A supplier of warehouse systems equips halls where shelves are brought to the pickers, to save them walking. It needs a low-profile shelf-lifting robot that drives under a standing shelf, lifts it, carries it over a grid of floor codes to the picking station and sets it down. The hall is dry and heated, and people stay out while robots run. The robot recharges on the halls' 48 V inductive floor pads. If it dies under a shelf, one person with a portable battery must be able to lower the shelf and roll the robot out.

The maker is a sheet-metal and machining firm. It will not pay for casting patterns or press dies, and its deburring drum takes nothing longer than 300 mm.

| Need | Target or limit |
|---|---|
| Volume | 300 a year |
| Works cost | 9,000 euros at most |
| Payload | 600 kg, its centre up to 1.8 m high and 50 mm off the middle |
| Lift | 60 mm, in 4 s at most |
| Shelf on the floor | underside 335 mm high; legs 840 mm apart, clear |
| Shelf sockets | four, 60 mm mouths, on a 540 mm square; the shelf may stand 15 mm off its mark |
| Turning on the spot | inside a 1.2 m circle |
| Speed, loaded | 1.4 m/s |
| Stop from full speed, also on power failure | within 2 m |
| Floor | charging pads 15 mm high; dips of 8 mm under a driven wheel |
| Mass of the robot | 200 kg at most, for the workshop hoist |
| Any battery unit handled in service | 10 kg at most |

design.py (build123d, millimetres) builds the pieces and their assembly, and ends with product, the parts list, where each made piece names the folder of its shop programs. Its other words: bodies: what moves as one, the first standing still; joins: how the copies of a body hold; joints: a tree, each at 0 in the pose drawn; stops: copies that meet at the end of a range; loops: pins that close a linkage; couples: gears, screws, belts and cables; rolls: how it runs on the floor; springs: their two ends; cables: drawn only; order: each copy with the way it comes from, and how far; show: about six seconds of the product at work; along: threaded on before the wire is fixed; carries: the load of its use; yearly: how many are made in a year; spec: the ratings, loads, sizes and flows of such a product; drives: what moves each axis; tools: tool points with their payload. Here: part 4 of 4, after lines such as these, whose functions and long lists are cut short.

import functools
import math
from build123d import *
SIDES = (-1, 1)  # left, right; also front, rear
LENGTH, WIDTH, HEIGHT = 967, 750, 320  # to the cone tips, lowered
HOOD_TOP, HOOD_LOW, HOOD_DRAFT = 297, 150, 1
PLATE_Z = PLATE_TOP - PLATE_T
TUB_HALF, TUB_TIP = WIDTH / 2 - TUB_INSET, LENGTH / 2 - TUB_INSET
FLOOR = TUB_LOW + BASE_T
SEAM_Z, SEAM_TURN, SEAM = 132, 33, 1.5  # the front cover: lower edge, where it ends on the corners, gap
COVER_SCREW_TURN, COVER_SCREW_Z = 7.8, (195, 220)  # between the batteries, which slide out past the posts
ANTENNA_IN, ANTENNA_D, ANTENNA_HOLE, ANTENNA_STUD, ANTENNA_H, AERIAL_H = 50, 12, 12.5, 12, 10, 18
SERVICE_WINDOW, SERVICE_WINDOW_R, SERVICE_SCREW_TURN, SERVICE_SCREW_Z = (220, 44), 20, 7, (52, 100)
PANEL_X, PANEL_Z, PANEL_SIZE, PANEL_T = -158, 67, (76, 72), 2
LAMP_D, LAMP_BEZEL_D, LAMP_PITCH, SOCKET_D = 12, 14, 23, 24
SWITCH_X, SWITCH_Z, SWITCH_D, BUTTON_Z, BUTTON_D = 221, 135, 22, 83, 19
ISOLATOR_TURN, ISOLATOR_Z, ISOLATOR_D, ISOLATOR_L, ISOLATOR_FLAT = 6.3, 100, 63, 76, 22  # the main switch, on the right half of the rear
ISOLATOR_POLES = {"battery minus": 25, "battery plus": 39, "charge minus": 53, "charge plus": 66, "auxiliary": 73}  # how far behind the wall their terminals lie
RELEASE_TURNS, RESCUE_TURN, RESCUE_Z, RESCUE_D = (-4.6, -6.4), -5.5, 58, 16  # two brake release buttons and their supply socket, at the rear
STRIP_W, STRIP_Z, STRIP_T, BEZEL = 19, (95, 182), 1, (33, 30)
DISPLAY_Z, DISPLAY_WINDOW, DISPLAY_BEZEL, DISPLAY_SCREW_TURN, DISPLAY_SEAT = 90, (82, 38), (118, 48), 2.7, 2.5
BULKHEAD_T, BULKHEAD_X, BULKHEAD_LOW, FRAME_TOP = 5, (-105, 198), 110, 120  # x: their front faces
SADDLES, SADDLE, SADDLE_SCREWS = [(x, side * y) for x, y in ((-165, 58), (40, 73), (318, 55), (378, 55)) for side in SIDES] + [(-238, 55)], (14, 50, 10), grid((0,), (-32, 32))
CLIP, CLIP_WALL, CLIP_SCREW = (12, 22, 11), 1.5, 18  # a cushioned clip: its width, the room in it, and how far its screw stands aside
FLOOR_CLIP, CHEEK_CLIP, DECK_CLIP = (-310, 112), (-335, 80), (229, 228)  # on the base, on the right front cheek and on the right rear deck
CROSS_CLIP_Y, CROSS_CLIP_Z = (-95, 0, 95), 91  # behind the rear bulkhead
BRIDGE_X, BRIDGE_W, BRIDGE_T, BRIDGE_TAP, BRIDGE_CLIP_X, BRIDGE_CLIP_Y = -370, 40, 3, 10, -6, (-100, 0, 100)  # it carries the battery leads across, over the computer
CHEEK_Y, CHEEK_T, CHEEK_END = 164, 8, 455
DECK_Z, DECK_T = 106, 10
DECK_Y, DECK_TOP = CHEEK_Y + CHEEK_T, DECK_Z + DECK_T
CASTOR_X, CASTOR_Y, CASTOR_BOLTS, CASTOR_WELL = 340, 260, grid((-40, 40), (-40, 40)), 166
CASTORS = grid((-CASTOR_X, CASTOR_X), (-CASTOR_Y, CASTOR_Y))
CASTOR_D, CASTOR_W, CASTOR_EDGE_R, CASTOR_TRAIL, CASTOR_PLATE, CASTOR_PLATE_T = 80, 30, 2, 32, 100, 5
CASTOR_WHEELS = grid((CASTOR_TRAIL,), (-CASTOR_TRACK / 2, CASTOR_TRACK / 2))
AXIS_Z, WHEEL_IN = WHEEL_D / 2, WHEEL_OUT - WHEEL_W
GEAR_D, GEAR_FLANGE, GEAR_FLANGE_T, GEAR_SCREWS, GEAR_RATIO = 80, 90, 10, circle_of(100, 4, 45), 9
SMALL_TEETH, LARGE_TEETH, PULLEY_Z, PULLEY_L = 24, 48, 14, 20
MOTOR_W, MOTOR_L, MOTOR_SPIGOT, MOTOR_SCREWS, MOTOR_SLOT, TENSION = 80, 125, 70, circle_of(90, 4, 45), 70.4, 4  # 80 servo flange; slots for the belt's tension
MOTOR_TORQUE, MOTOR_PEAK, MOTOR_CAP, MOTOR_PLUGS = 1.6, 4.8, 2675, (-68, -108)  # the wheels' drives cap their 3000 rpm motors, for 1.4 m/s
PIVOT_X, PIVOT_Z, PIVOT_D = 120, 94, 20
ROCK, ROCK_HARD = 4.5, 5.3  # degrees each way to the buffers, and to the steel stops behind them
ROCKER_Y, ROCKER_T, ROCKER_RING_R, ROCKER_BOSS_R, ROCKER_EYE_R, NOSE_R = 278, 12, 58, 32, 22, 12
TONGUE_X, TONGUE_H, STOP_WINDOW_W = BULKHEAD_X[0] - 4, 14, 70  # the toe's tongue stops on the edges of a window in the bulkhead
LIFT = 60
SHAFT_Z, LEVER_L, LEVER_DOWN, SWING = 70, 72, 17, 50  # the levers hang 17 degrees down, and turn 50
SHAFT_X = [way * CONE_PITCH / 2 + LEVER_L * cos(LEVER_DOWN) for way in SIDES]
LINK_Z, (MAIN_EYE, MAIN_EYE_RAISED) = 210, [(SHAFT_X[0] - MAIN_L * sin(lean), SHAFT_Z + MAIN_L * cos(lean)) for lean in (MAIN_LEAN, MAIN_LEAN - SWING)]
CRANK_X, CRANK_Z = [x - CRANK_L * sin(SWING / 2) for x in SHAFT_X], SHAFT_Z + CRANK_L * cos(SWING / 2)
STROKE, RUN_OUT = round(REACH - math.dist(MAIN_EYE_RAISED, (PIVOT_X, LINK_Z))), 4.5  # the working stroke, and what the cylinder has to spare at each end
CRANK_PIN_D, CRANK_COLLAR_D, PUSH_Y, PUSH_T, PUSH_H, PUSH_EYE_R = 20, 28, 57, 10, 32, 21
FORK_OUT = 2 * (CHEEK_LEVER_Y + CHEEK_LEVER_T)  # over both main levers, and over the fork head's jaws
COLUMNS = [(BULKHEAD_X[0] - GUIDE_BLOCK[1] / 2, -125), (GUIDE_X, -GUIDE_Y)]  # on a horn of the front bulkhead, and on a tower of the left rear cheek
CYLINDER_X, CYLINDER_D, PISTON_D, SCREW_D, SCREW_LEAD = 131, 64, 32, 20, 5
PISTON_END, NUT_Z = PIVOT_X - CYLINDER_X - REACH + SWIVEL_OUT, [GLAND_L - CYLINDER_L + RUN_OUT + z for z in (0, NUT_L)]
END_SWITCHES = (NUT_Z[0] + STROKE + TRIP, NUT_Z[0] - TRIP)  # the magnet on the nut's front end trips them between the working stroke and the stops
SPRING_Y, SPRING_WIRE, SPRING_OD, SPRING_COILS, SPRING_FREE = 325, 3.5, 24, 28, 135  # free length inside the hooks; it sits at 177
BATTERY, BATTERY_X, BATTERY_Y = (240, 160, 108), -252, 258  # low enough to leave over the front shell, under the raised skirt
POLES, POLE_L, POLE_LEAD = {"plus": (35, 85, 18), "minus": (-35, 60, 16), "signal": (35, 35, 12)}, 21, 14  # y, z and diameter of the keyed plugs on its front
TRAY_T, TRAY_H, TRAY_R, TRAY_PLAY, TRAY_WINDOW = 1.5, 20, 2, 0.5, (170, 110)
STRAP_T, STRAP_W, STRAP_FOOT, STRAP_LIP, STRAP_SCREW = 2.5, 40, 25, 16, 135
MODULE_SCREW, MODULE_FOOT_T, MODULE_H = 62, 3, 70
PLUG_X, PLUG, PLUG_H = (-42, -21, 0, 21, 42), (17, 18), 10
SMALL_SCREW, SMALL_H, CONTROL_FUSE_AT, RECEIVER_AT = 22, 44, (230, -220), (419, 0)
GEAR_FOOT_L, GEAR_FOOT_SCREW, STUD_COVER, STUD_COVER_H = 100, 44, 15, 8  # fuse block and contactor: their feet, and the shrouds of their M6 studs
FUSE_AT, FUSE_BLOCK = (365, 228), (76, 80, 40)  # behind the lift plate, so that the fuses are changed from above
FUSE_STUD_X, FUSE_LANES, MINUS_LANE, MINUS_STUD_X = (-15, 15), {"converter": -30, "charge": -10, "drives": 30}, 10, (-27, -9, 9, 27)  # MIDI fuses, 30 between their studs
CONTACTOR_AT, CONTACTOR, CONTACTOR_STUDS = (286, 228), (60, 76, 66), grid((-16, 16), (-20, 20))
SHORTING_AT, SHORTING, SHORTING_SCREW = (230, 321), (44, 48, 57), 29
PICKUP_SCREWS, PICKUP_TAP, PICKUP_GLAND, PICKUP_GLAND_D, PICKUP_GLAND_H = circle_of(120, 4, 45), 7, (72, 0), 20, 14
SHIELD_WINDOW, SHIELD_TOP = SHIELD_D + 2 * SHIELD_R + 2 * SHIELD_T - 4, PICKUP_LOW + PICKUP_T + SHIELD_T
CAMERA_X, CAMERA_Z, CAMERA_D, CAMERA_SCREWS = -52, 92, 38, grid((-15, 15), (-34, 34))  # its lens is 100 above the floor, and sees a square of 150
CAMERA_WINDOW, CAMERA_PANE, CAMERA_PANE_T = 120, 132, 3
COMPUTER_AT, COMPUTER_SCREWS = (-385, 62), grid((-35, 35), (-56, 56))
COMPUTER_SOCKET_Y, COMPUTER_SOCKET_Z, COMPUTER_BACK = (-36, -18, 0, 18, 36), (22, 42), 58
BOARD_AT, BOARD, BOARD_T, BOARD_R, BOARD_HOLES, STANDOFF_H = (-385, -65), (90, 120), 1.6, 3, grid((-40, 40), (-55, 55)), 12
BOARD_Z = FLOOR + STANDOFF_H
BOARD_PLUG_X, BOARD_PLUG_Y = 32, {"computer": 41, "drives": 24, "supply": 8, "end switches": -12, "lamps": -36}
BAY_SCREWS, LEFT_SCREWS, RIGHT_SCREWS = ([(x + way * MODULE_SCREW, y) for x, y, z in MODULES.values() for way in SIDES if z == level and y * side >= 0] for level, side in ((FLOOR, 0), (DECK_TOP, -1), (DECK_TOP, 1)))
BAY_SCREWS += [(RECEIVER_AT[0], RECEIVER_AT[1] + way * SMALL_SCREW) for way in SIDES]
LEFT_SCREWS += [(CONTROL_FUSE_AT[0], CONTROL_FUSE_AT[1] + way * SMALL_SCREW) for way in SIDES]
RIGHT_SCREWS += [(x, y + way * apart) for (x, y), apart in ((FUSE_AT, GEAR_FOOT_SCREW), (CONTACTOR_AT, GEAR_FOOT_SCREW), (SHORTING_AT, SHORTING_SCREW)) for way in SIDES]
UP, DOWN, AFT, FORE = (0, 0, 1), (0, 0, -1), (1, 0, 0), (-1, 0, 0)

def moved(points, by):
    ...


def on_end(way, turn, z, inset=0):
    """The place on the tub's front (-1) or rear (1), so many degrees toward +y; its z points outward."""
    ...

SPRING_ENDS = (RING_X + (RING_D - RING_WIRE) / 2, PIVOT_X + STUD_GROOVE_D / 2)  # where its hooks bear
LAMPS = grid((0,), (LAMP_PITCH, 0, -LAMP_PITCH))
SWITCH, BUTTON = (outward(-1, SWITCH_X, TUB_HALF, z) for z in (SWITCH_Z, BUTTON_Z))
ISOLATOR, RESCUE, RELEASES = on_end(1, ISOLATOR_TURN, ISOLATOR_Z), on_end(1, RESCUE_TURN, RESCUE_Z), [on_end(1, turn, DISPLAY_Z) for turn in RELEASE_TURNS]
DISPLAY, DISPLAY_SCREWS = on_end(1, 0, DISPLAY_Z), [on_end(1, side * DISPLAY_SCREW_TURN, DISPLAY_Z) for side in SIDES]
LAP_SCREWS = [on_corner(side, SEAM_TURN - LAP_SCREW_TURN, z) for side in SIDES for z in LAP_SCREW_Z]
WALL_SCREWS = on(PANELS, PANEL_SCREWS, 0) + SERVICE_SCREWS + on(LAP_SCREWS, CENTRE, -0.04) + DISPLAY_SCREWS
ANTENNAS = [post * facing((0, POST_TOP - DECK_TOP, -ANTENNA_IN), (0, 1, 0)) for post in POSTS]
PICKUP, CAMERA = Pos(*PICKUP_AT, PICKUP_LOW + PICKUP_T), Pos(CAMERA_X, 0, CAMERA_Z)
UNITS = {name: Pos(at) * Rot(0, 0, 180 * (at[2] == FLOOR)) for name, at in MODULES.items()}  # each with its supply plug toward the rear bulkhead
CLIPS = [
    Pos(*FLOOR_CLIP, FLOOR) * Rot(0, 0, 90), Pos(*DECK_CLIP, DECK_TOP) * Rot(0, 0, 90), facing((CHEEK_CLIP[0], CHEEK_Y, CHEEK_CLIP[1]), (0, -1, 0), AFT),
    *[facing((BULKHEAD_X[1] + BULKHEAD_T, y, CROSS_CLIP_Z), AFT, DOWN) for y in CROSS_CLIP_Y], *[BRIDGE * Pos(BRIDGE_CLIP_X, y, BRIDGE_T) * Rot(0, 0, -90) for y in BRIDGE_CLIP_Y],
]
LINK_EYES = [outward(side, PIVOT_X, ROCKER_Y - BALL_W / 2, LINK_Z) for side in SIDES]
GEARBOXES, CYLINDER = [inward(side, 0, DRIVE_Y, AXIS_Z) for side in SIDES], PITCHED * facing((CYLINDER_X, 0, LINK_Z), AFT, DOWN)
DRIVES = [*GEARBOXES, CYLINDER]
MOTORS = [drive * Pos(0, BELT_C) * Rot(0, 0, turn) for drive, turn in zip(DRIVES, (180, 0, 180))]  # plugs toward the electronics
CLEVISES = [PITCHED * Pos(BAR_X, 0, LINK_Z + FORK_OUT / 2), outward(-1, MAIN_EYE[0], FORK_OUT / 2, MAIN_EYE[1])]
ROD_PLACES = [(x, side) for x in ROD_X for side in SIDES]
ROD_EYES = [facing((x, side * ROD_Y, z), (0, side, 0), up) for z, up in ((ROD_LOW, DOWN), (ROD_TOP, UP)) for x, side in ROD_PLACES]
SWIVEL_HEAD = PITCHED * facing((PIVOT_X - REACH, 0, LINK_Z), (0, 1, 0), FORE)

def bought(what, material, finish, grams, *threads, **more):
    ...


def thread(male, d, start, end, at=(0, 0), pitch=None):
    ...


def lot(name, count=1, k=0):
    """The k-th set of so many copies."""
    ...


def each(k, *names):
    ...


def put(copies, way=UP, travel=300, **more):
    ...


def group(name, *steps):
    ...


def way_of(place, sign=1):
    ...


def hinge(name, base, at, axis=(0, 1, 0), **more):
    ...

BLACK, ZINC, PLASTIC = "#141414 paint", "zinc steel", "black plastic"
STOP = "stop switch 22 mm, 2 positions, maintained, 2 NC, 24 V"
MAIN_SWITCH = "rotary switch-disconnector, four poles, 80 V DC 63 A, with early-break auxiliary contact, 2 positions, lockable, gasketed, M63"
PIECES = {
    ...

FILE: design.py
    "Battery": bought("lithium iron phosphate battery 24 V 40 Ah, 8 cells, full at 28 V, 100 A peak, rated for two in series, with management on isolated CAN, balancing, fuse, protection and thermistor", "ABS", "#2d4a73 plastic", 8500),
    "Servo drive": bought("servo drive 48 V, bus to 75 V, 15 A, 45 A peak, 24 V logic supply, CAN, safe stop 1, safe torque off, 24 V brake output with release input", "aluminium", "aluminium", 450),
    "Converter": bought("isolated DC/DC converter 48 V to 24 V, 150 W", "aluminium", "aluminium", 450),
    "Charge rectifier": bought("inductive charge rectifier 48 V 30 A, limited to 56 V, with service input, enable input and CAN", "aluminium", "aluminium", 600),
    "Safety relay": bought("two-channel safety relay 24 V, with instant and 2.5 s delayed outputs, feedback loop, stored reset, monitored release inputs, CAN status and second supply input", "PC", "yellow plastic", 250),
    "Radio receiver": bought("radio emergency stop receiver 24 V, with aerial socket", "PC", "yellow plastic", 80),
    "Contactor": bought("two-pole DC contactor 48 V 100 A, four M6 studs, coil 24 V, with precharge stage and mirror contact", "PA6", PLASTIC, 520),
    "Shorting relay": bought("dynamic brake relay, coil 24 V, 3 NC 25 A onto three 0.1 ohm resistors, with mirror contact and through terminals", "PA6", "grey plastic", 230),
    "Brake chopper": bought("brake chopper 48 V with its resistor, on at 60 V and off at 59 V, 1 kW peak, 50 W, 3 kJ, with thermal cut-out and bus terminals", "aluminium", "aluminium", 450),
    "Main fuse block": bought("fuse block 80 V with slow 50 A and 40 A MIDI fuses, a 5 A fuse, plus bar and minus bar, M6 studs", "PA6", PLASTIC, 280),
    "Control fuse block": bought("electronic fuse block 24 V, three 3 A channels that reset at power-on, and minus bar", "PA6", PLASTIC, 80),
    "Pickup": bought("inductive pickup 1.5 kW, potted litz coil with ferrite, capacitors and aluminium back plate", "PA6", PLASTIC, 1300, *[thread(False, 4, 0, -PICKUP_TAP, at) for at in PICKUP_SCREWS]),
    "Camera": bought("floor code camera, 75 degrees, with ring light, 24 V 4 W, Ethernet", "aluminium", "#2a5db0 paint", 170),
    "Camera pane": bought("toughened glass pane 132 x 132 x 3, anti-reflective", "glass", "clear", 130),
    "Computer": bought("vehicle computer 24 V 15 W, with WLAN, gyro and three CAN ports", "aluminium", "dark grey paint", 750),
    "Standoff": bought("hexagon standoff M3 x 12, male and female", "brass", "brass", 3, thread(True, 3, 0, -6), thread(False, 3, STANDOFF_H, STANDOFF_H - 7)),
    "Antenna": bought("WLAN stud antenna 2.4 and 5 GHz, M12 x 1", "ABS", PLASTIC, 16, thread(True, ANTENNA_D, 0, -ANTENNA_STUD, pitch=1)),
    "Stop aerial": bought("stud antenna 868 MHz, M12 x 1", "ABS", PLASTIC, 25, thread(True, ANTENNA_D, 0, -ANTENNA_STUD, pitch=1)),
    "Antenna nut": bought("panel nut M12 x 1", "brass", "nickel", 4.5, thread(False, ANTENNA_D, 0, 4, pitch=1)),
    "Display": bought("status display 24 V 1 W, with gasket", "ABS", PLASTIC, 60),
    **{f"{colour} lamp": bought(f"LED signal lamp 12 mm, 24 V 20 mA, {colour.lower()}", "PC", finish, 8, thread(True, LAMP_D, 0, -24, pitch=1)) for colour, finish in (("Red", "#3a0d0b plastic"), ("Yellow", "#3a3010 plastic"), ("Green", "#22e070 plastic"))},
    "Lamp nut": bought("panel nut M12 x 1", "brass", "nickel", 4.5, thread(False, LAMP_D, 0, 4, pitch=1)),
    "Charging socket": bought("charging socket 48 V 30 A, two poles, keyed, M24", "PA6", PLASTIC, 35, thread(True, SOCKET_D, 0, -28, pitch=1.5)),
    "Socket nut": bought("panel nut M24 x 1.5", "brass", "nickel", 12, thread(False, SOCKET_D, 0, 5, pitch=1.5)),
    "Stop switch": bought(STOP, "zinc", "nickel", 60, thread(True, SWITCH_D, 0, -16, pitch=1)),
    "Stop knob": bought(STOP, "PA6", "#2a2a2a plastic", 5),
    "Switch nut": bought("panel nut M22 x 1", "brass", "nickel", 8, thread(False, SWITCH_D, 0, 4, pitch=1)),
    "Reset button": bought("push button 19 mm, momentary, 1 NO, 24 V", "stainless steel", "stainless steel", 25, thread(True, BUTTON_D, 0, -16, pitch=1)),
    "Release button": bought("push button 19 mm with guard collar, momentary, 1 NO, 24 V", "stainless steel", "stainless steel", 32, thread(True, BUTTON_D, 0, -16, pitch=1)),
    "Rescue socket": bought("panel socket 24 V 4 A, two poles, keyed, M16", "brass", "nickel", 20, thread(True, RESCUE_D, 0, -20, pitch=1.5)),
    "Rescue nut": bought("panel nut M16 x 1.5", "brass", "nickel", 3, thread(False, RESCUE_D, 0, 3, pitch=1.5)),
    "Main switch": bought(MAIN_SWITCH, "PA6", PLASTIC, 330, thread(True, ISOLATOR_D, 0, -12, pitch=1.5)),
    "Main switch knob": bought(MAIN_SWITCH, "PA6", "red plastic", 12),
    "Main switch nut": bought("panel nut M63 x 1.5", "brass", "nickel", 57, thread(False, ISOLATOR_D, 0, 6, pitch=1.5)),
    "Button nut": bought("panel nut M19 x 1", "brass", "nickel", 4, thread(False, BUTTON_D, 0, 3, pitch=1)),
}

SIDE_NAMES, END_NAMES = ("left", "right"), ("front", "rear")
DRIVE_NAMES = (*SIDE_NAMES, "lift")
CORNER_NAMES = [f"{end} {side}" for end in END_NAMES for side in SIDE_NAMES]
CASTOR_NAMES = [f"{corner} castor {n}" for corner in CORNER_NAMES for n in (1, 2)]
MOTOR_PARTS = [each(n, *[f"{name} {part}" for part in ("stator", "rotor", "brake", "encoder")]) for name, n in (("Motor", 0), ("Motor", 1), ("Lift motor", 0))]
CRANK_LEVERS = (lot("Main lever", 2), lot("Rear lever", 2))


def drive_case(k):
    lid_screws = lot("Lid screw", 6, k)[: 6 if k < 2 else 2]
    stator, _, brake, encoder = MOTOR_PARTS[k]
    return [*each(k, "Belt plate", "Belt lid", "Belt"), stator, brake, encoder] + lot("Motor screw", 4, k) + lot("Spigot screw", 4, k) + lid_screws


def rod_bolts(k):
    return each(k, "Rod end ball", "Shoulder screw", "Rod washer", "Lock nut")


BODIES = {"frame": ["Base plate-1"], "stop knob": ["Stop knob-1"], "main knob": ["Main switch knob-1"]}
JOINTS, JOINS, LOOPS, COUPLES, STOPS = [hinge("stop knob", "frame", SWITCH.position, range=[0, 90], holds_by=["Stop switch-1", "Stop knob-1"])], [], [], [], []
JOINTS += [hinge("main knob", "frame", ISOLATOR.position, way_of(ISOLATOR), range=[0, 90], holds_by=["Main switch-1", "Main switch knob-1"])]


def join(how, first, others):
    JOINS.extend([first, other, how] for other in others)


# the welded tub; the cheeks are welded to the base from both sides, and each pad to the base and, where it passes through, to its cheek
BULKHEADS, CHEEKS, DECK_COPIES = ["Guide bulkhead-1", "Bulkhead-1"], [*lot("Front cheek", 2), "Guide cheek-1", "Rear cheek-1"], [*lot("Front deck", 2), "Rear deck-1", "Switchgear deck-1"]
join("weld", "Base plate-1", BULKHEADS + CHEEKS + lot("Rocker bracket", 4) + lot("Block pad", 4) + ["Front shell-1", "Rear shell-1"])
join("weld", "Bulkhead-1", lot("Rocker bracket", 4))
join("weld", "Guide gusset-1", ["Guide cheek-1", "Rear deck-1"])
join("weld", "Front cover-1", lot("Cover lap", 2))
join("weld", "Front shell-1", ["Rear shell-1", *lot("Spring block", 2), *lot("Cover post", 2)])
join("weld", "Rear shell-1", ["Cover post-3"])
join("glue", "Base plate-1", ["Camera pane-1"])
join("glue", "Rear shell-1", ["Type plate-1"])
join("press", "Front shell-1", lot("Clinch nut", 16))
join("press", "Rear shell-1", lot("Clinch nut", 2, 8))
for k, end in enumerate(("Front", "Rear")):
    join("weld", BULKHEADS[k], CHEEKS[2 * k : 2 * k + 2] + DECK_COPIES[2 * k : 2 * k + 2] + [f"{end} shell-1"])
    join("weld", f"{end} shell-1", DECK_COPIES[2 * k : 2 * k + 2])
    join("clamp", BULKHEADS[k], each(k, "Duct trim"))
for k in range(2):
    JOINS += [[*each(k, "Front cheek", "Window trim"), "clamp"]]
for k in range(4):
    JOINS += [[*each(k, "Battery strap", "Battery pad"), "glue"]]
    join("weld", CHEEKS[k], [DECK_COPIES[k], *each(k, "Block pad")])
    join("press", f"Block pad-{k + 1}", lot("Block dowel", 2, k))

# castors
for k, (name, (x, y)) in enumerate(zip(CORNER_NAMES, CASTORS)):
    BODIES |= {f"{name} swivel": each(k, "Castor fork")}
    JOINTS += [hinge(f"{name} swivel", "frame", (x, y, DECK_Z), UP)]
    for n, at in enumerate(moved(CASTOR_WHEELS, (x, y)), 2 * k):
        BODIES |= {CASTOR_NAMES[n]: each(n, "Castor wheel")}
        JOINTS += [hinge(CASTOR_NAMES[n], f"{name} swivel", (*at, CASTOR_D / 2))]

# rockers and wheels
for k, (name, side) in enumerate(zip(SIDE_NAMES, SIDES)):
    BODIES[f"{name} rocker"] = [*each(k, "Angle lever", "Pivot hub", "Axle housing", "Lip seal", "Gearbox housing", "Joint ball", "Spring post"), *each(k + 8, "Shoulder screw"), *lot("Pivot bush", 2, k), *lot("Bearing outer ring", 2, k), *lot("Gearbox screw", 4, k), *drive_case(k)]
    BODIES[f"{name} wheel"] = each(k, "Wheel axle", "Wheel disc", "Wheel tread", "Bearing spacer", "Axle circlip", "Gearbox carrier") + lot("Bearing inner ring", 2, k) + lot("Wheel screw", 8, k)
    JOINTS += [hinge(f"{name} rocker", "frame", (PIVOT_X, side * ROCKER_Y, PIVOT_Z), range=[-ROCK, ROCK]), hinge(f"{name} wheel", f"{name} rocker", (0, side * WHEEL_IN, AXIS_Z))]
    STOPS += [{"joint": f"{name} rocker", "at": at, "between": [f"Angle lever-{k + 1}", buffer]} for at, buffer in zip((-ROCK, ROCK), lot("Buffer", 2, k))]
    COUPLES += [{"follows": f"{name} input", "drive": f"{name} wheel", "ratio": GEAR_RATIO, "between": each(k, "Gearbox sun", "Gearbox carrier"), "unit": True}]
    JOINS += [[*each(k, "Angle lever", "Pivot hub"), "weld"], [*each(k, "Wheel tread", "Wheel disc"), "overmould"], [*each(k, "Link arm", "Joint ring"), "press"]]
    join("press", f"Pivot hub-{k + 1}", lot("Pivot bush", 2, k))
    join("press", f"Axle housing-{k + 1}", each(k, "Lip seal"))
    join("press", f"Wheel axle-{k + 1}", lot("Bearing inner ring", 2, k))
    join("press", f"Guide block-{k + 1}", lot("Guide bush", 2, k))

# cross link and cylinder
ON_FLOOR = {f"{name} rocker": 0 for name in SIDE_NAMES}  # a level floor holds the wheels at mid travel
BODIES["cross link"] = ["Cross bar-1", "Bar bush-1", *lot("Link arm", 2), *lot("Joint ring", 2), *lot("Arm screw", 4)]
BODIES["cylinder"] = ["Cylinder tube-1", "Fork head-1", "Clevis pin-1", "Clevis shim-1", "Clevis circlip-1", *lot("Fork screw", 4), *lot("End switch", 2), *drive_case(2)]
BODIES["lift"] = ["Piston rod-1", "Rod end-9", "Jam nut-9"]
JOINTS += [
    {**hinge("cross link", "left rocker", LINK_EYES[0].position), "type": "ball"},
    hinge("cylinder", "cross link", (CLEVISES[0] * Pos(0, 0, -FORK_OUT / 2)).position, way_of(CLEVISES[0])),
    {**hinge("lift", "cylinder", (CYLINDER * Pos(0, 0, PISTON_END)).position, way_of(CYLINDER), range=[-RUN_OUT, STROKE + RUN_OUT], after=ON_FLOOR), "type": "slide"},
]
LOOPS += [{"between": pair, "at": list(eye.position), "axis": [0, 1, 0], "type": "ball"} for pair, eye in ((["cross link", "right rocker"], LINK_EYES[1]), (["lift", "front shaft"], SWIVEL_HEAD))]
STOPS += [{"joint": "lift", "at": at, "between": ["Piston rod-1", "Cylinder tube-1"]} for at in (-RUN_OUT, STROKE + RUN_OUT)]
COUPLES += [{"follows": "lift input", "drive": "lift", "ratio": -360 / SCREW_LEAD, "between": ["Ball screw-1", "Piston rod-1"], "unit": True}]
join("press", "Cross bar-1", ["Bar bush-1"])
join("clamp", "Cylinder tube-1", lot("End switch", 2))

# the three belt drives
for k, (name, base, shaft, axis) in enumerate(zip(DRIVE_NAMES, ("left rocker", "right rocker", "cylinder"), ("Gearbox sun-1", "Gearbox sun-2", "Ball screw-1"), ((0, 1, 0), (0, 1, 0), way_of(CYLINDER)))):
    BODIES[f"{name} input"] = [shaft, *each(k, "Large pulley"), *each(k + 3, "Pulley washer", "Pulley screw")]
    BODIES[f"{name} rotor"] = [MOTOR_PARTS[k][1], *each(k, "Small pulley", "Pulley washer", "Pulley screw")]
    JOINTS += [hinge(f"{name} input", base, DRIVES[k].position, axis), hinge(f"{name} rotor", base, MOTORS[k].position, axis)]
    COUPLES += [{"follows": f"{name} rotor", "drive": f"{name} input", "between": each(k, "Small pulley", "Large pulley"), "belt": f"Belt-{k + 1}"}]

# lever shafts, rods and top
for k, name in enumerate(END_NAMES):
    BODIES[f"{name} shaft"] = [*each(k, "Lever shaft", "Crank pin"), *CRANK_LEVERS[k], *lot("Lift lever", 2, k), *lot("Crank shim", 2, k), *lot("Crank circlip", 2, k), *lot("Journal ball", 2, k), *rod_bolts(2 * k), *rod_bolts(2 * k + 1)]
    JOINTS += [hinge(f"{name} shaft", "frame", (SHAFT_X[k], 0, SHAFT_Z))]
    join("weld", f"Lever shaft-{k + 1}", CRANK_LEVERS[k] + lot("Lift lever", 2, k))
    join("press", f"Lever shaft-{k + 1}", lot("Journal ball", 2, k))
BODIES["front shaft"] += ["Clevis pin-2", "Clevis shim-2", "Clevis circlip-2", "Rod end ball-9", *lot("Clevis spacer", 2)]
BODIES["push rod"] = ["Push rod-1", *lot("Push rod bush", 2)]
BODIES["top"] = ["Lift plate-1", "Hood-1", *[copy for name in ("Plate rib", "Cone seat", "Hood washer", "Cone", "Suspension") for copy in lot(name, 4)], *[copy for name in ("Guide column", "Column ring", "Column washer", "Column screw") for copy in lot(name, 2)]]
JOINTS += [hinge("push rod", "front shaft", (CRANK_X[0], -PUSH_Y, CRANK_Z)), {**hinge("top", "frame", (*COLUMNS[1], PLATE_Z), UP), "type": "slide"}]
LOOPS += [{"between": ["push rod", "rear shaft"], "at": [CRANK_X[1], -PUSH_Y, CRANK_Z], "axis": [0, 1, 0]}]
for k, name in enumerate(CORNER_NAMES):
    BODIES[f"{name} rod"] = each(k, "Rod sleeve", "Rod end", "Jam nut") + each(k + 4, "Rod end", "Jam nut")
    BODIES["top"] += rod_bolts(k + 4)
    JOINTS += [hinge(f"{name} rod", f"{END_NAMES[k // 2]} shaft", ROD_EYES[k].position)]  # both rod ends are ball joints, which the guides let swing one way only
    LOOPS += [{"between": [f"{name} rod", "top"], "at": list(ROD_EYES[k + 4].position), "axis": [0, 1, 0]}]
    join("weld", f"Suspension-{k + 1}", ["Lift plate-1", *lot("Plate rib", 2, k // 2)])
join("press", "Push rod-1", lot("Push rod bush", 2))
join("weld", "Lift plate-1", lot("Plate rib", 4) + lot("Cone seat", 4))

LEFT, RIGHT = OUT = (0, -1, 0), (0, 1, 0)
NOSE, TAIL, PIN_UP, PIN_DOWN = (way_of(place, sign) for place, sign in ((CYLINDER, -1), (CYLINDER, 1), (CLEVISES[0], 1), (CLEVISES[0], -1)))


def belt_steps(k):
    """Belt plate, motor, pulleys, belt and lid go on a gearbox or on the cylinder."""
    way, back = way_of(DRIVES[k]), way_of(DRIVES[k], -1)
    return [
        group(f"{DRIVE_NAMES[k]} motor", put(each(k, "Belt plate")), put(MOTOR_PARTS[k], back, 40), put(lot("Motor screw", 4, k), way, 60)),
        put([f"@{DRIVE_NAMES[k]} motor"], way, 60), put(lot("Spigot screw", 4, k), way, 60),
        put(each(k, "Small pulley", "Large pulley"), way, 40), {"put": each(k, "Belt"), "in_place": "wound"},  # it goes on with the pulleys, and the motor's slots tension it
        put(each(k, "Pulley washer") + each(k + 3, "Pulley washer"), way, 30), put(each(k, "Pulley screw") + each(k + 3, "Pulley screw"), way, 30),
        put(each(k, "Belt lid"), way, 30), put([copy for copy in drive_case(k) if copy.startswith("Lid")], way, 30),
    ]


def drive_unit_steps(k):
    name, out, inside = SIDE_NAMES[k], OUT[k], OUT[1 - k]
    bushes, bearings = lot("Pivot bush", 2, k), [each(2 * k + n, "Bearing outer ring", "Bearing inner ring") for n in range(2)]
    return [
        # each bearing is pressed on by its inner ring, against the axle's head or the spacer, while its outer ring slides in the housing
        group(f"{name} axle core", put(each(k, "Wheel axle")), put(bearings[1], inside, 60), put(each(k, "Bearing spacer"), inside, 50)),
        group(f"{name} axle", put(each(k, "Axle housing")), put([f"@{name} axle core"], out, 80), put(bearings[0], inside, 40), put(each(k, "Axle circlip"), inside, 20), put(each(k, "Lip seal"), out, 30)),
        group(f"{name} gear unit", put(each(k, "Gearbox housing", "Gearbox sun", "Gearbox carrier"))),
        group(f"{name} drive unit", put(each(k, "Angle lever")), put(each(k, "Pivot hub"), out, 80), put(bushes[:1], inside, 30), put(bushes[1:], out, 30),
              put([f"@{name} axle"], out, 30), put([f"@{name} gear unit"], inside, 60), put(lot("Gearbox screw", 4, k), inside, 40), *belt_steps(k)),
        {"put": [f"@{name} drive unit"], "path": [[BULKHEAD_X[0] + BULKHEAD_T - TONGUE_X + 1, 0, 0], [0, 0, 300]]}, put(each(k, "Pivot axle"), out, 160), put(each(k, "Axle keeper"), out, 20), put(each(k, "Axle screw", "Keeper screw"), out, 30),
    ]


def rod_end_steps(k, way):
    return [group(f"rod end {k + 1}", put(each(k, "Rod end", "Rod end ball")), put(each(k, "Jam nut"), [-v for v in way], 50))]


def lever_shaft_steps(k):
    name, lifts, blocks = END_NAMES[k], lot("Lift lever", 2, k), (2 * k, 2 * k + 1)
    return [
        group(f"{name} lever shaft", put(each(k, "Lever shaft")), *[put([levers[n]], OUT[n], 180) for levers in (CRANK_LEVERS[k], lifts) for n in range(2)],
              put(each(k, "Crank pin"), LEFT, 60), put(each(2 * k, "Crank shim"), RIGHT, 20), put(each(2 * k, "Crank circlip"), RIGHT, 20),
              *[step for n in blocks for step in (put([f"@rod {n + 1}"], OUT[n % 2], 20), put(each(n, "Shoulder screw"), OUT[n % 2], 60), put(each(n, "Rod washer"), OUT[1 - n % 2], 20), put(each(n, "Lock nut"), OUT[1 - n % 2], 20),
                                                     put(each(n, "Journal ring", "Journal ball"), OUT[n % 2], 40), put(each(n, "Bearing block"), OUT[n % 2], 40))]),
    ]


ORDER = [
    # the tub is welded and coated
    put(["Base plate-1"]), put(lot("Block pad", 4)), put(BULKHEADS), put(CHEEKS + lot("Rocker bracket", 4)), put(DECK_COPIES), put(["Guide gusset-1"]),
    group("front wall", put(["Front shell-1"]), *[put([f"Clinch nut-{k + 1}"], way_of(WALL_SCREWS[k], -1), 10) for k in range(16)]),
    group("rear wall", put(["Rear shell-1"]), *[put([f"Clinch nut-{k + 1}"], way_of(WALL_SCREWS[k], -1), 10) for k in (16, 17)]),
    put(["@front wall"], FORE, 500), put(["@rear wall"], AFT, 500), put(lot("Spring block", 2) + lot("Cover post", 3)),
    # fittings of the walls and the floor
    put(["Switch plate-1", "Reset button-1", "Type plate-1"], LEFT, 40), put(["Stop switch-1", "Stop knob-1"], LEFT, 50),
    {"put": ["Switch nut-1"], "path": [[0, 45, 0], [0, 0, 200]]}, {"put": ["Button nut-1"], "path": [[0, TUB_HALF - CASTOR_Y, 0], [CASTOR_X - SWITCH_X, 0, 0], [0, 0, -120]]},
    group("lamps", put(["Lamp panel-1"]), put(["Red lamp-1", "Yellow lamp-1", "Green lamp-1"], LEFT, 30), put(lot("Lamp nut", 3), RIGHT, 30)),
    group("socket", put(["Socket panel-1"]), put(["Charging socket-1"], RIGHT, 40), put(["Socket nut-1"], LEFT, 40)),
    put(["@lamps"], LEFT, 40), put(lot("Panel screw", 4), LEFT, 20), put(["@socket"], RIGHT, 40), put(lot("Panel screw", 4, 1), RIGHT, 20),
    put(["Display-1"], AFT, 30), *[put(each(k, "Display screw"), way_of(place), 20) for k, place in enumerate(DISPLAY_SCREWS)],
    *[step for part, nut, place in zip((*lot("Release button", 2), "Rescue socket-1"), ("Button nut-2", "Button nut-3", "Rescue nut-1"), (*RELEASES, RESCUE)) for step in (put([part], way_of(place), 40), put([nut], way_of(place, -1), 35))],
    *[put(each(k, "Castor plate", "Castor fork") + lot("Castor wheel", 2, k), DOWN, 120) for k in range(4)],
    # the castors are swivelled a little away from the screws that go in
    *[put(lot("Castor screw", 16)[n::2], DOWN, 120, aside={copy: [0, -4 * side, 0] for copy in lot("Castor fork", 4) + lot("Castor wheel", 8)}) for n, side in enumerate(SIDES)],

    group("shielded pickup", put(["Pickup shield-1"]), put(["Pickup-1"], DOWN, 40), put(lot("Pickup screw", 4), UP, 20)), put(["@shielded pickup"], DOWN, 40), put(lot("Shield screw", 6), DOWN, 20),
    {"put": ["Camera pane-1"], "path": [[0, 0, 2], [CAMERA_PANE / 4, 0, 0], [0, 0, 300]]}, put(["Camera mount-1"]), put(lot("Mount screw", 2), AFT, 20),
    put(lot("Buffer", 4) + lot("Standoff", 4) + lot("Block dowel", 8) + ["Camera-1", "Computer-1"]),
    put(["Control board-1", *lot("Camera screw", 4), *lot("Computer screw", 4)]), put(lot("Board screw", 4) + lot("Antenna", 2) + ["Stop aerial-1"]), put(lot("Eye bolt", 2), AFT, 30),
    *[{"put": each(k, "Antenna nut"), "path": [[0, 0, -ANTENNA_STUD], [way * ANTENNA_IN, 0, 0], [0, 0, 100]]} for k, way in enumerate((1, 1, -1))],
    # the harness is laid along the floor
    put(lot("Duct trim", 2), AFT, 15), *[put(each(k, "Window trim"), OUT[1 - k], 15) for k in range(2)], put(lot("Cable saddle", len(SADDLES))), put(lot("Saddle screw", 2 * len(SADDLES))),
    put(["Lead bridge-1"]), put(lot("Bridge screw", 2)), *[put(each(k, name), way_of(clip), 40) for k, clip in enumerate(CLIPS) for name in ("Cable clip", "Clip screw")],
    # power electronics
    put([*lot("Servo drive", 3), *each(0, "Converter", "Safety relay", "Charge rectifier", "Control fuse block", "Contactor", "Shorting relay", "Brake chopper", "Main fuse block")]),
    {"put": ["Radio receiver-1"], "path": [[0, 0, 20], [-60, 0, 0], [0, 0, 300]]}, put(lot("Module screw", len(LEFT_SCREWS + RIGHT_SCREWS)) + lot("Floor screw", len(BAY_SCREWS))),
    put(["Main switch-1", "Main switch knob-1"], way_of(ISOLATOR), ISOLATOR_L + 10), {"put": ["Main switch nut-1"], "path": [[ISOLATOR_L * v for v in way_of(ISOLATOR, -1)], [0, 0, 200]]},
    # drive units
    *drive_unit_steps(0), *drive_unit_steps(1),
    # lift linkage
    *[step for k in range(4) for step in (*rod_end_steps(k, DOWN), *rod_end_steps(k + 4, UP), group(f"rod {k + 1}", put(each(k, "Rod sleeve")), put([f"@rod end {k + 1}"], DOWN, 40), put([f"@rod end {k + 5}"], UP, 40)))],
    *lever_shaft_steps(0), *lever_shaft_steps(1),
    group("bushed push rod", put(["Push rod-1"]), put(lot("Push rod bush", 2), RIGHT, 20)),
    group("linkage", put(["@front lever shaft"]), put(["@bushed push rod"], LEFT, 20), put(["@rear lever shaft"], RIGHT, 20), put(["Crank shim-2", "Crank shim-4"], LEFT, 15), put(["Crank circlip-2", "Crank circlip-4"], LEFT, 15)),
    put(["@linkage"]), put(lot("Block washer", 8), UP, 10), put(lot("Block screw", 8), UP, 90),
    *[step for k in range(2) for step in (group(f"guide {k + 1}", put(each(k, "Guide block")), put(each(2 * k, "Guide bush"), DOWN, 30), put(each(2 * k + 1, "Guide bush"), UP, 30)), put([f"@guide {k + 1}"]), put(lot("Guide washer", 4, k), (FORE, RIGHT)[k], 10))],
    put(lot("Horn screw", 4), FORE, 70), put(lot("Horn nut", 4), AFT, 20), put(lot("Guide screw", 4), RIGHT, 60),
    # cylinder and cross link
    *rod_end_steps(8, NOSE),
    *[group(f"arm {k + 1}", put(each(k, "Link arm")), put(each(k, "Joint ring", "Joint ball"), OUT[k], 30)) for k in range(2)],
    group("link", put(["Cross bar-1"]), put(["Bar bush-1"], PIN_UP, 30), *[step for k in range(2) for step in (put([f"@arm {k + 1}"], OUT[k], 20), put(lot("Arm screw", 2, k), OUT[k], 40))]),
    group("actuator", put(["Cylinder tube-1", "Ball screw-1", "Piston rod-1"]), put(lot("End switch", 2), NOSE, 380), put(["@rod end 9"], NOSE, 40), *belt_steps(2),
          put(["Fork head-1"], TAIL, 20), put(lot("Fork screw", 4), TAIL, 70), put(["@link"], TAIL, 60), put(["Clevis pin-1"], PIN_UP, 70), put(["Clevis shim-1"], PIN_DOWN, 20), put(["Clevis circlip-1"], PIN_DOWN, 20)),
    put(["@actuator"]), put(lot("Clevis spacer", 2), UP, 40), put(["Clevis pin-2"], LEFT, 70), put(["Clevis shim-2"], RIGHT, 20), put(["Clevis circlip-2"], RIGHT, 20),
    *[step for k in range(2) for step in (put(each(k + 8, "Shoulder screw"), OUT[1 - k], 60), put(each(k, "Spring post"), OUT[k], 20))],
    put(lot("Spring", 2)),
    # wheels, top frame, batteries and covers
    *[step for k in range(2) for step in (group(f"{SIDE_NAMES[k]} tyred wheel", put(each(k, "Wheel disc")), {"put": each(k, "Wheel tread"), "in_place": "poured"}), put([f"@{SIDE_NAMES[k]} tyred wheel"], OUT[k], 60), put(lot("Wheel screw", 8, k), OUT[k], 30))],
    *[group(f"strap {k + 1}", put(each(k, "Battery strap")), put(each(k, "Battery pad"), DOWN, 20)) for k in range(4)],
    put(lot("Battery tray", 2)), put(["@strap 2"]), put(["@strap 4"]), put(["Strap screw-2", "Strap screw-4"]),
    put(lot("Guide column", 2)), put(lot("Column ring", 2), UP, 20),
    group("top frame", put(["Lift plate-1"]), put(lot("Plate rib", 4), DOWN, 40), put(lot("Suspension", 4), DOWN, 70), put(lot("Cone seat", 4), UP, 30)),
    put(["@top frame"]), put(lot("Column washer", 2), UP, 10), put(lot("Column screw", 2), UP, 30),
    # the upper rod ends are bolted under the plate; with the lift run up, key and spanner reach them over the tub's rim
    *[{"put": each(k + 4, name), "path": [[0, side * out, 0], [0, 0, -6], [math.copysign(75, x), 0, 0], [0, 0, 100]]} for k, (x, side) in enumerate(ROD_PLACES) for name, out in (("Shoulder screw", 110), ("Rod washer", -25), ("Lock nut", -25))],
    # the batteries go in by the front cover's opening, over the shell's sill, as they do in service
    {"put": lot("Battery", 2), "path": [[-STRAP_LIP, 0, 0], [0, 0, SEAM_Z + 1 - DECK_TOP - TRAY_T], [-400, 0, 0]]},
    put(["@strap 1"]), put(["@strap 3"]), put(["Strap screw-1", "Strap screw-3"]),
    group("lapped cover", put(["Front cover-1"]), put(lot("Cover lap", 2), FORE, 40)), put(["@lapped cover"], FORE, 150), put(["Service panel-1"], FORE, 150),
    *[put(lot("Lap screw", 2, k), way_of(LAP_SCREWS[2 * k]), 20) for k in range(2)],
    *[put(lot(name, 2, k), way_of(on_end(-1, side * turn, 0)), 20) for name, turn in (("Cover screw", COVER_SCREW_TURN), ("Service screw", SERVICE_SCREW_TURN)) for k, side in enumerate(SIDES)],
    put(lot("Hood washer", 4), UP, 20), put(["Hood-1"]), put(lot("Cone", 4), UP, 40),
]


def cable(d, finish, *corners, start="frame", riding=3):
    """Straight runs between rounded corners; the first points may ride on a moving body."""
    points = [Vector(corner) for corner in corners]
    ways = [(b - a).normalized() for a, b in zip(points, points[1:])]
    through = [(points[0], ways[0])]
    for corner, before, after in zip(points[1:], ways, ways[1:]):
        reach = 3.5 * d * math.tan(math.radians(before.get_angle(after) / 2))
        through += [(corner - before * reach, before), (corner + after * reach, after)]
    through.append((points[-1], ways[-1]))
    return {"d": d, "finish": finish, "through": [[start if k < riding else "frame", [round(v, 1) for v in at], [round(v, 3) for v in way]] for k, (at, way) in enumerate(through)]}


def pair(*corners):
    """A red and a black wire of 6 mm2, side by side."""
    points = [Vector(corner) for corner in corners]
    ways = [(b - a).normalized() for a, b in zip(points, points[1:])]
    aside = ways[0].cross(ways[1] if ways[1:] else Vector(UP)).normalized() * 2.6
    shifts = [aside]
    for before, after in zip(ways, ways[1:]):
        shifts.append(aside - before * aside.dot(before + after) / before.dot(before + after))
        aside = shifts[-1] - after * shifts[-1].dot(after)
    return [cable(5, finish, *[point + shift * side for point, shift in zip(points, [*shifts, aside])]) for side, finish in zip(SIDES, (RED, DARK))]


def spot(place, x=0, y=0, z=0):
    return tuple((place * Pos(x, y, z)).position)


def behind(place, *depths):
    return [spot(place, z=-depth) for depth in depths]


def plug(name, k, dx=0, dy=0):
    """A place on top of a module's k-th plug. A drive's are for bus, motor, encoder, stop lead and CAN."""
    x, y, z = spot(UNITS[name], PLUG_X[k], 0, MODULE_H + PLUG_H)
    return x + dx, y + dy, z


def fuse_stud(lane, k):
    """On the main fuse block: the k-th of the minus bar, or a fuse's output (0) or its end on the plus bar (1)."""
    x, y = (MINUS_STUD_X[k], MINUS_LANE) if lane == "minus" else (FUSE_STUD_X[k], FUSE_LANES[lane])
    return FUSE_AT[0] + x, FUSE_AT[1] + y, DECK_TOP + FUSE_BLOCK[2] + STUD_COVER_H


def contactor_stud(k, dy=0):
    """Load minus, load plus, line minus, line plus."""
    return CONTACTOR_AT[0] + CONTACTOR_STUDS[k][0], CONTACTOR_AT[1] + CONTACTOR_STUDS[k][1] + dy, DECK_TOP + CONTACTOR[2] + STUD_COVER_H


def switch_pole(name, way):
    return spot(ISOLATOR, 0, way * ISOLATOR_FLAT, -ISOLATOR_POLES[name])


def rise(terminal, z):
    return terminal, (*terminal[:2], z)


def drop(terminal, z):
    return rise(terminal, z)[::-1]


def arch(a, b, z):
    return *rise(a, z), *drop(b, z)


def upright(x, y, first, last):
    return (x, y, first), (x, y, last)


def pole(side, name, y_end):
    """A plug of the left (-1) or right (1) battery, and its lead's first run, toward the middle. Both batteries stand the same way round."""
    y, z, d = POLES[name]
    x, z = BATTERY_X - BATTERY[0] / 2 - POLE_LEAD, DECK_TOP + TRAY_T + z
    return (x, side * BATTERY_Y + y - side * d / 2, z), (x, side * y_end, z)


def over_bridge(side):
    """From left to right through the clips of the lead bridge."""
    return [(BRIDGE_X + BRIDGE_CLIP_X + side * LEAD_PITCH / 2, way * 126, FRAME_TOP + BRIDGE_T + 5.5) for way in SIDES]


def to_switch(name, lane):
    """Aft from the pickup's shield, under the rear shaft, and up into the main switch."""
    terminal = switch_pole(name, -1)
    return (272, lane, OVER), (298, lane, LOW), (terminal[0], lane, LOW), *drop(terminal, LOW)


def battery_lead(name, side, z):
    """Down the right front cheek and aft along the floor, through clips, saddles and trimmed ducts."""
    shift = side * LEAD_PITCH / 2
    down, floor = (CHEEK_CLIP[0] + shift, CHEEK_Y - 7), FLOOR_CLIP[0] + shift
    return (
        *upright(*down, z, LOW), (floor, 126 + shift / 2, LOW), (floor, 62 + shift, LOW), (-215, 62 + shift, LOW), (-185, 74.5 + shift, LOW),
        (58, 74.5 + shift, LOW), (86, 72 + shift, OVER), (230, 50 + shift, OVER), *to_switch(name, 50 + shift),
    )


def crossing(k, left, right):
    """From a height on the left down behind the rear bulkhead, through the k-th place of its clips, and up on the right."""
    x, y, z = BULKHEAD_X[1] + BULKHEAD_T + 4.3 + WIRE_PITCH * (k % 2), 152 - 8 * (k // 2), CROSS_CLIP_Z + WIRE_PITCH * (k // 2 - 1.5)
    return *upright(x, -y, left, z), *upright(x, y, z, right)


def deck_clip(dx, dz):
    """Outward through the clip on the right rear deck."""
    return [(DECK_CLIP[0] + dx, DECK_CLIP[1] + way * 14, DECK_TOP + CLIP_WALL + dz) for way in SIDES]


def to_lift_drive(k, low, high):
    """Aft between contactor and lift drive, and up to a plug."""
    x, y, top = plug("Lift drive", k, dy=-4)
    return *upright(x - 25, y - 25, low, high), *drop((x, y, top), high)


def to_tail(lane):
    return (250, lane, OVER), (276, lane, OVER), (300, lane, LOW)


def to_board(name, lane, along=0):
    """Forward along the floor, and down into a plug of the control board."""
    x, y = BOARD_AT[0] + BOARD_PLUG_X, BOARD_AT[1] + BOARD_PLUG_Y[name] + along
    return (-305, lane, LOW), (-315, (lane + y) / 2, 80), (x, y, 80), (x, y, BOARD_Z + BOARD_T)


def socket(k, row, run=24):
    """The last run into a socket of the computer."""
    x, y, z = COMPUTER_AT[0] + COMPUTER_BACK, COMPUTER_AT[1] + COMPUTER_SOCKET_Y[k], FLOOR + COMPUTER_SOCKET_Z[row]
    return (x + run, y, z), (x, y, z)


def past_camera(lane):
    """Forward along the floor: out round the camera's pane, and back into a lane under the front shaft."""
    y, x = lane - 34, -88 + 0.4 * lane
    return (55, y, LOW), (x, y, LOW), (x - 34, lane, LOW)


def down_to_floor(x, z, lane):
    """From a height beside the left bay, and forward."""
    return *upright(x, past_camera(lane)[0][1], z, LOW), *past_camera(lane)[1:]


LOW, OVER, LEAD_PITCH, WIRE_PITCH = FLOOR + 5.5, SHIELD_TOP + 6, 8, 5.4  # along the floor, and over the pickup's shield
FUSES_FRONT, FUSES_REAR, SHORTING_TOP = CONTROL_FUSE_AT[0] - 17, CONTROL_FUSE_AT[0] + 17, DECK_TOP + SHORTING[2]
COIL_PLUG = (CONTACTOR_AT[0] - CONTACTOR[0] / 2 - 4, CONTACTOR_AT[1] - 25, DECK_TOP + 28)
SOCKET_TIP = MOTOR_W / 2 + 18
RED, DARK, ORANGE, GREEN, GREY, VIOLET = (f"{colour} rubber" for colour in ("red", "black", "orange", "green", "grey", "#6a3d9a"))

# Supply rails and what hangs on them. Red and black cables of 7 are single wires of 10 mm2, those of 5 of 6 mm2; every other cable holds both poles.
# The harness leaves the room of a shackle free over and beside each hoisting lug.
# 48 V, free of the frame, 56 V when full: the left battery's plus is linked to the right one's minus; the right one's plus (red) and the left one's
# minus (black) go through two poles of the main switch to the bars of the main fuse block. The batteries' own fuses guard these leads.
# 48 V, slow 50 A fuse: contactor, which precharges the bus before it closes; three servo drives (15 A, 45 A peak); brake chopper, which burns what
# full or cold batteries refuse, from 60 V, 4 V above the end of a charge.
# 48 V, 40 A fuse, by the other two poles of the main switch: charge rectifier, fed with 30 A by the pickup or by the charging socket, whose pins it
# keeps dead. The switch's auxiliary contact opens first and takes away its enable, so that no pole breaks a charge. Switched off, fuse block and all
# behind it are dead, on the pad or off it; the batteries' leads stay live as far as the switch, and so may the rectifier's input.
# 48 V, 5 A fuse: converter, which gives the isolated 24 V, 6 A rail to the control fuse block.
# 24 V, 3 A each: safety relay with radio receiver, the coils of contactor and shorting relay, the drives' logic and the brakes; control board with
# lamps and end switches; computer with camera, display and antennas.
# Motors: each servo drive feeds its motor (12.5 A, 38 A peak) and brake by an orange cable of 1.5 mm2 cores, and reads its encoder by a green one;
# both hang in a free loop between locking plugs, and follow the rocker or the cylinder. The lift's passes the shorting relay, whose coil the lift
# drive holds while it has torque; whenever it has none, the relay lays its resistors across the phases.
# CAN, violet: computer, control board, three drives, safety relay and rectifier in a chain. Each battery reports charge, cell voltages and temperatures
# on a port of its own; the computer throttles the rectifier by them, and ends each charge at a trickle until both have balanced.
# Stop: each drive has a grey lead of its own from the safety relay, with 24 V, safe stop 1, both channels of safe torque off and brake release.
# The stop switch or the radio receiver opens both channels of the relay: the drives ramp down at 0.7 m/s2 and close their brakes; after 2.5 s
# the relay cuts their torque and drops the contactor, whose mirror contact it reads. The encoders go on counting. The reset button arms it again;
# the relay stores a press made during a radio stop, and arms when that stop is lifted from outside the area.
# Rescue: while stopped, the inner release button opens the wheels' brakes and the outer one the lift's, each only as long as it is held. The relay takes
# only a press that begins after the stop, refuses a reset while a button is closed, and reports it. The lift's release passes the shorting relay's mirror
# contact, so a full shelf sinks against the shorted motor, at 350 rpm and 8 A, in about 10 s.
# With flat batteries or the main switch off, a 24 V hand battery in the rescue socket feeds relay, logic and brakes.
CABLES = [
    # batteries and main switch
    cable(7, RED, *pole(-1, "plus", 160), *over_bridge(-1), *pole(1, "minus", 170)[::-1]),
    cable(7, RED, *pole(1, "plus", 165), *battery_lead("battery plus", 1, 200)),
    cable(7, DARK, *pole(-1, "minus", 174), *over_bridge(1), *battery_lead("battery minus", -1, 146)),
    cable(7, DARK, *rise(switch_pole("battery minus", 1), 214), (395, 134, 214), *drop(fuse_stud("minus", 3), 214)),
    cable(7, RED, *rise(switch_pole("battery plus", 1), 203), (384, 132, 203), *drop(fuse_stud("drives", 1), 203)),
    # 48 V to the drives, the chopper and the converter
    cable(7, RED, *arch(fuse_stud("drives", 0), contactor_stud(3), 224)),
    cable(7, DARK, *arch(fuse_stud("minus", 1), contactor_stud(2), 224)),
    cable(5, DARK, *rise(contactor_stud(0, 4), 226), (284, 248, 226), *drop(plug("Lift drive", 0, 3), 226)),
    cable(5, RED, *arch(contactor_stud(1, 4), plug("Lift drive", 0, -3), 218)),
    cable(5, DARK, *rise(contactor_stud(0, -4), 217), *upright(268, 168, 217, 145), *drop(plug("Right drive", 0, 4, -4), 145)),
    cable(5, RED, *rise(contactor_stud(1, -4), 224), (260, 208, 224), *upright(258, 176, 224, 158), *drop(plug("Right drive", 0, 4, 4), 158)),
    cable(5, DARK, *rise(plug("Left drive", 0, -4, 4), 131), *crossing(0, 131, 131), *drop(plug("Right drive", 0, -4, -4), 131)),
    cable(5, RED, *rise(plug("Left drive", 0, -4, -4), 147), *crossing(1, 147, 147), *drop(plug("Right drive", 0, -4, 4), 147)),
    *pair(*rise(plug("Left drive", 0, 4), 146), *upright(258, -172, 146, 217), *drop(plug("Brake chopper", 0), 217)),
    cable(5, GREY, *rise(fuse_stud("converter", 0), 183), (335, 160, 183), (280, 150, 140), *crossing(3, 140, 147)[::-1], *upright(258, -192, 168, 222), *drop(plug("Converter", 0), 222)),
    # charging
    cable(5, DARK, *rise(switch_pole("charge minus", 1), 192), (372, 128, 192), *drop(fuse_stud("minus", 2), 192)),
    cable(5, RED, *rise(switch_pole("charge plus", 1), 183), (362, 128, 183), (362, 190, 192), *drop(fuse_stud("charge", 0), 192)),
    cable(5, DARK, *rise(plug("Charge rectifier", 0, -3), 124), *upright(162, 98, 124, OVER), (246, 61, OVER), *to_switch("charge minus", 61)),
    cable(5, RED, *rise(plug("Charge rectifier", 0, 3), 124), *upright(169, 102, 124, OVER), (248, 66.5, OVER), *to_switch("charge plus", 66.5)),
    cable(3, GREY, *rise(plug("Charge rectifier", 3), 118), *upright(130, 112, 118, OVER), (185, 108, OVER), (251, 71, OVER), *to_switch("auxiliary", 71)),
    *pair(*rise(spot(PICKUP, *PICKUP_GLAND, PICKUP_GLAND_H), 128), (200, 85, 132), *drop(plug("Charge rectifier", 1), 132)),
    *pair((PANEL_X, TUB_HALF + PANEL_T - 28, PANEL_Z), (PANEL_X, 290, PANEL_Z), (-136, 220, PANEL_Z), (-136, 125, PANEL_Z), (-136, 90, LOW), (62, 90, LOW), *upright(95, 108, LOW + 3, 128), *drop(plug("Charge rectifier", 2), 128)),
    # motors with their brakes, and encoders
    *[cable(9, ORANGE, *[spot(motor, x, 0, MOTOR_PLUGS[0]) for x in (SOCKET_TIP, SOCKET_TIP + 40)], *drop(plug(f"{name.title()} drive", 1), 185), start=f"{name} rocker") for motor, name in zip(MOTORS, SIDE_NAMES)],
    *[cable(5, GREEN, *[spot(motor, x, 0, MOTOR_PLUGS[1]) for x in (SOCKET_TIP, SOCKET_TIP + 16)], (95, side * 228, 160), *drop(plug(f"{name.title()} drive", 2), 150), start=f"{name} rocker") for motor, side, name in zip(MOTORS, SIDES, SIDE_NAMES)],
    cable(9, ORANGE, *[spot(MOTORS[2], x, 0, MOTOR_PLUGS[0]) for x in (SOCKET_TIP, SOCKET_TIP + 32)], (120, 90, 120), (170, 100, 160), (228, 126, 132), *deck_clip(-5.5, 5), *[(DECK_CLIP[0] - 5.5, SHORTING_AT[1] - SHORTING[1] / 2 - y, DECK_TOP + 20) for y in (13, 0)], start="cylinder"),
    cable(9, ORANGE, *arch((SHORTING_AT[0], SHORTING_AT[1] + 12, SHORTING_TOP), plug("Lift drive", 1, 0, 4), 229)),
    cable(5, GREEN, *[spot(MOTORS[2], x, 0, MOTOR_PLUGS[1]) for x in (SOCKET_TIP, SOCKET_TIP + 22)], (60, 80, 145), (120, 78, 161), (175, 88, 168), (232, 122, 161), *deck_clip(2.5, 3), (238, 275, 161), *to_lift_drive(2, 161, 215), start="cylinder"),
    # 24 V
    cable(4, GREY, *rise(plug("Converter", 1), 211), *upright(262, -228, 211, 148), (FUSES_REAR, -228, 148)),
    cable(4, GREY, (FUSES_FRONT, -210, 153), (192, -210, 153), (186, -165, 153), *drop(plug("Safety relay", 0, -4, 4), 153)),
    cable(4, GREY, (FUSES_FRONT, -218, 153), (185, -218, 153), (165, -165, 162), *down_to_floor(92, 162, -52), *to_board("supply", -52)),
    cable(4, GREY, (FUSES_FRONT, -226, 153), (178, -226, 153), (160, -165, 168), *down_to_floor(84, 168, -47.5), (-240, -47.5, LOW), (-275, -40, 47), (-295, 20, 47), *socket(0, 0)),
    # stop circuit and rescue
    cable(4, GREY, *behind(SWITCH, 40 - STRIP_T, 56), (190, -300, 135), (188, -215, 132), (184, -160, 124), *drop(plug("Safety relay", 0, 4, 4), 124)),
    cable(3, GREY, *behind(BUTTON, 30, 49), *upright(190, -314, BUTTON_Z, 128), (192, -215, 128), (190, -165, 120), *drop(plug("Safety relay", 0, 4, -4), 120)),
    cable(4, GREY, *arch(plug("Safety relay", 3), plug("Left drive", 3), 122)),
    cable(4, GREY, *rise(plug("Safety relay", 2, -4, -4), 146), *crossing(2, 146, 146), (150, 165, 146), *drop(plug("Right drive", 3), 146)),
    cable(4, GREY, *rise(plug("Safety relay", 2, 4, 4), 135), *crossing(7, 135, 145), (238, 151, 132), *deck_clip(7.7, 3), (254, 275, 140), *to_lift_drive(3, 140, 212)),
    cable(4, GREY, *rise(plug("Safety relay", 2, 4, -4), 141), *crossing(5, 141, 151), (228, 170, 151), (232, COIL_PLUG[1], COIL_PLUG[2]), COIL_PLUG),
    cable(4, GREY, *rise(plug("Lift drive", 3, 0, 4), 212), (310, 328, 212), *drop((SHORTING_AT[0] + 12, SHORTING_AT[1] - 6, SHORTING_TOP), 205)),
    cable(4, GREY, *rise(plug("Safety relay", 1, -4, 4), 120), *upright(138, -92, 120, OVER), *to_tail(-45), (390, -45, LOW), (RECEIVER_AT[0] - 6, -45, 52), (RECEIVER_AT[0] - 6, -16, 52)),
    cable(3, DARK, *behind(ANTENNAS[2], ANTENNA_STUD), (spot(ANTENNAS[2])[0], 0, FLOOR + SMALL_H)),
    cable(3, GREY, *rise(plug("Safety relay", 1, 4, 4), 118), *upright(148, -100, 118, OVER), *to_tail(-51), (398, -51, LOW), *behind(RELEASES[0], 48, 30)),
    cable(4, GREY, *rise(plug("Safety relay", 1, -4, -4), 126), *upright(156, -104, 126, OVER), *to_tail(-57), (398, -57, LOW), *behind(RESCUE, 40, 20)),
    cable(3, GREY, *rise(plug("Safety relay", 1, 4, -4), 124), *upright(166, -108, 124, OVER), *to_tail(-63), (394, -63, LOW), *behind(RELEASES[1], 48, 30)),
    # CAN
    cable(4, VIOLET, *socket(0, 1)[::-1], (-303, 0, 95), (-353, BOARD_AT[1] + BOARD_PLUG_Y["computer"], 95), to_board("computer", 0)[-1]),
    cable(4, VIOLET, *rise(plug("Left drive", 4, -4), 130), *down_to_floor(76, 130, -43), *to_board("drives", -43)),
    cable(4, VIOLET, *arch(plug("Left drive", 4, 4), plug("Safety relay", 4, 4, -4), 121)),
    cable(4, VIOLET, *rise(plug("Safety relay", 4, 4, 4), 135), (135, -122, 135), *crossing(6, 130, 140), *drop(plug("Charge rectifier", 4, 4, -4), 140)),
    cable(4, VIOLET, *arch(plug("Charge rectifier", 4, -4, 4), plug("Right drive", 4, -4), 121)),
    cable(4, VIOLET, *rise(plug("Right drive", 4, 4), 135), (140, 166, 135), (190, 165, 144), (235, 168, 132), *deck_clip(7.7, 8), (240, 275, 134), *to_lift_drive(4, 134, 212)),
    cable(4, VIOLET, *pole(-1, "signal", 168), (-345, -140, 140), (-330, -60, 103), (-303, 30, 83), *socket(1, 1)),
    cable(4, VIOLET, *pole(1, "signal", 172), (-360, 160, 160), (-320, 125, 140), (-303, 105, 105), *socket(4, 1)),
    # sensors, lamps, display and antennas
    *[cable(3, DARK, *[spot(CYLINDER, CYLINDER_D / 2 + 4, 0, z - ahead) for ahead in (12, 19)], *[spot(CYLINDER, -lane - 14, 0, far) for far in (z - 32, END_SWITCHES[1] - 55)], *[(x, lane + 14, high) for x, high in ((-165, 171), (-95, 165), (-95, 130), (-124, 124))], (-118, lane, 44), (-152, lane, LOW), *to_board("end switches", lane, 4 * way), start="cylinder", riding=9) for z, lane, way in zip(END_SWITCHES, (-61, -57), (-1, 1))],
    *[cable(3, DARK, (PANEL_X, 24 - TUB_HALF - PANEL_T, PANEL_Z + z), (PANEL_X, -300, PANEL_Z + z), (-136, -220, PANEL_Z + z / 4), (-136, -115, PANEL_Z + z / 4), (-142, lane, LOW), *to_board("lamps", lane, z / 4)) for (_, z), lane in zip(LAMPS, (-65, -68.5, -72))],
    cable(5, GREEN, (CAMERA_X, 40, CAMERA_Z + 26), (CAMERA_X, 62, CAMERA_Z + 26), (-125, 50, CAMERA_Z + 26), (-125, 50, LOW), (-262, 50, LOW), *socket(2, 0, 22)),
    cable(4, DARK, *[(x, -30, DISPLAY_Z) for x in (TUB_TIP - 16, 438)], (432, -38.5, LOW), *to_tail(-38.5)[::-1], (88, past_camera(-38.5)[0][1], OVER), *past_camera(-38.5), (-235, -38.5, LOW), (-260, 25, LOW), (-290, 40, 47), *socket(1, 0, 18)),
    cable(3, DARK, *behind(ANTENNAS[0], ANTENNA_STUD, 30), (-405, -110, 190), (-405, -90, 105), (-314, 10, 97), (-303, 62, 92), *socket(2, 1)),
    cable(3, DARK, *behind(ANTENNAS[1], ANTENNA_STUD, 30), (-405, 110, 190), (-405, 90, 105), (-303, 80, 100), *socket(3, 1)),
]

WHEEL_RATIO, BELT_RATIO, EFFICIENCY = GEAR_RATIO * LARGE_TEETH / SMALL_TEETH, LARGE_TEETH / SMALL_TEETH, 0.9
THRUST = 2000 * math.pi * BELT_RATIO * 0.85 / SCREW_LEAD  # newtons for each N m of the motor
PAYLOAD = 600

product = {
    "name": "Shelf-lifting warehouse robot",
    "yearly": 300,
    "pieces": PIECES,
    "bodies": BODIES,
    "joins": JOINS,
    "joints": JOINTS,
    "stops": STOPS,
    "loops": LOOPS,
    "couples": COUPLES,
    "rolls": {"along": [-1, 0, 0], "wheels": [[f"{name} wheel", f"Wheel tread-{k + 1}"] for k, name in enumerate(SIDE_NAMES)] + [[name, f"Castor wheel-{k + 1}"] for k, name in enumerate(CASTOR_NAMES)]},
    "springs": [{"copy": f"Spring-{k + 1}", "from": ["frame", [SPRING_ENDS[0], side * SPRING_Y, LINK_Z]], "to": [f"{SIDE_NAMES[k]} rocker", [SPRING_ENDS[1], side * SPRING_Y, LINK_Z]]} for k, side in enumerate(SIDES)],
    "drives": [
        *[{"joint": f"{name} wheel", "by": MOTOR_PARTS[k][:2], "rated": round(MOTOR_TORQUE * WHEEL_RATIO * EFFICIENCY), "peak": round(MOTOR_PEAK * WHEEL_RATIO * EFFICIENCY), "speed": 6 * MOTOR_CAP / WHEEL_RATIO, "brake": True} for k, name in enumerate(SIDE_NAMES)],
        {"joint": "lift", "by": MOTOR_PARTS[2][:2], "rated": round(MOTOR_TORQUE * THRUST, -2), "peak": round(MOTOR_PEAK * THRUST, -3), "speed": 45, "brake": True},
    ],
    "tools": [{"on": "Lift plate-1", "at": [0, 0, HOOD_TOP], "payload_kg": PAYLOAD}],
    "carries": [{"on": lot("Cone", 4), "newtons": round(9.81 * PAYLOAD)}],
    "cables": CABLES,
    "order": ORDER,
    "show": [
        {"light": True, "seconds": 0.3},
        {"move": {"roll": 500, **ON_FLOOR}, "seconds": 1.4},
        {"move": {"lift": STROKE, **ON_FLOOR}, "seconds": 1.8},
        {"move": {"roll": 0}, "seconds": 1.4},
        {"move": {"lift": 0, **ON_FLOOR}, "seconds": 1.6},
    ],
    "spec": {
        "size": [LENGTH, WIDTH, HEIGHT],
        "grams": 172000,
        "volts": 48,
        "work": [{"drive": "lift", "by": "motor", "out": "top", "travel": LIFT, "newtons": round(9.81 * PAYLOAD), "rated": round(MOTOR_TORQUE * THRUST, -2)}],
    },
}
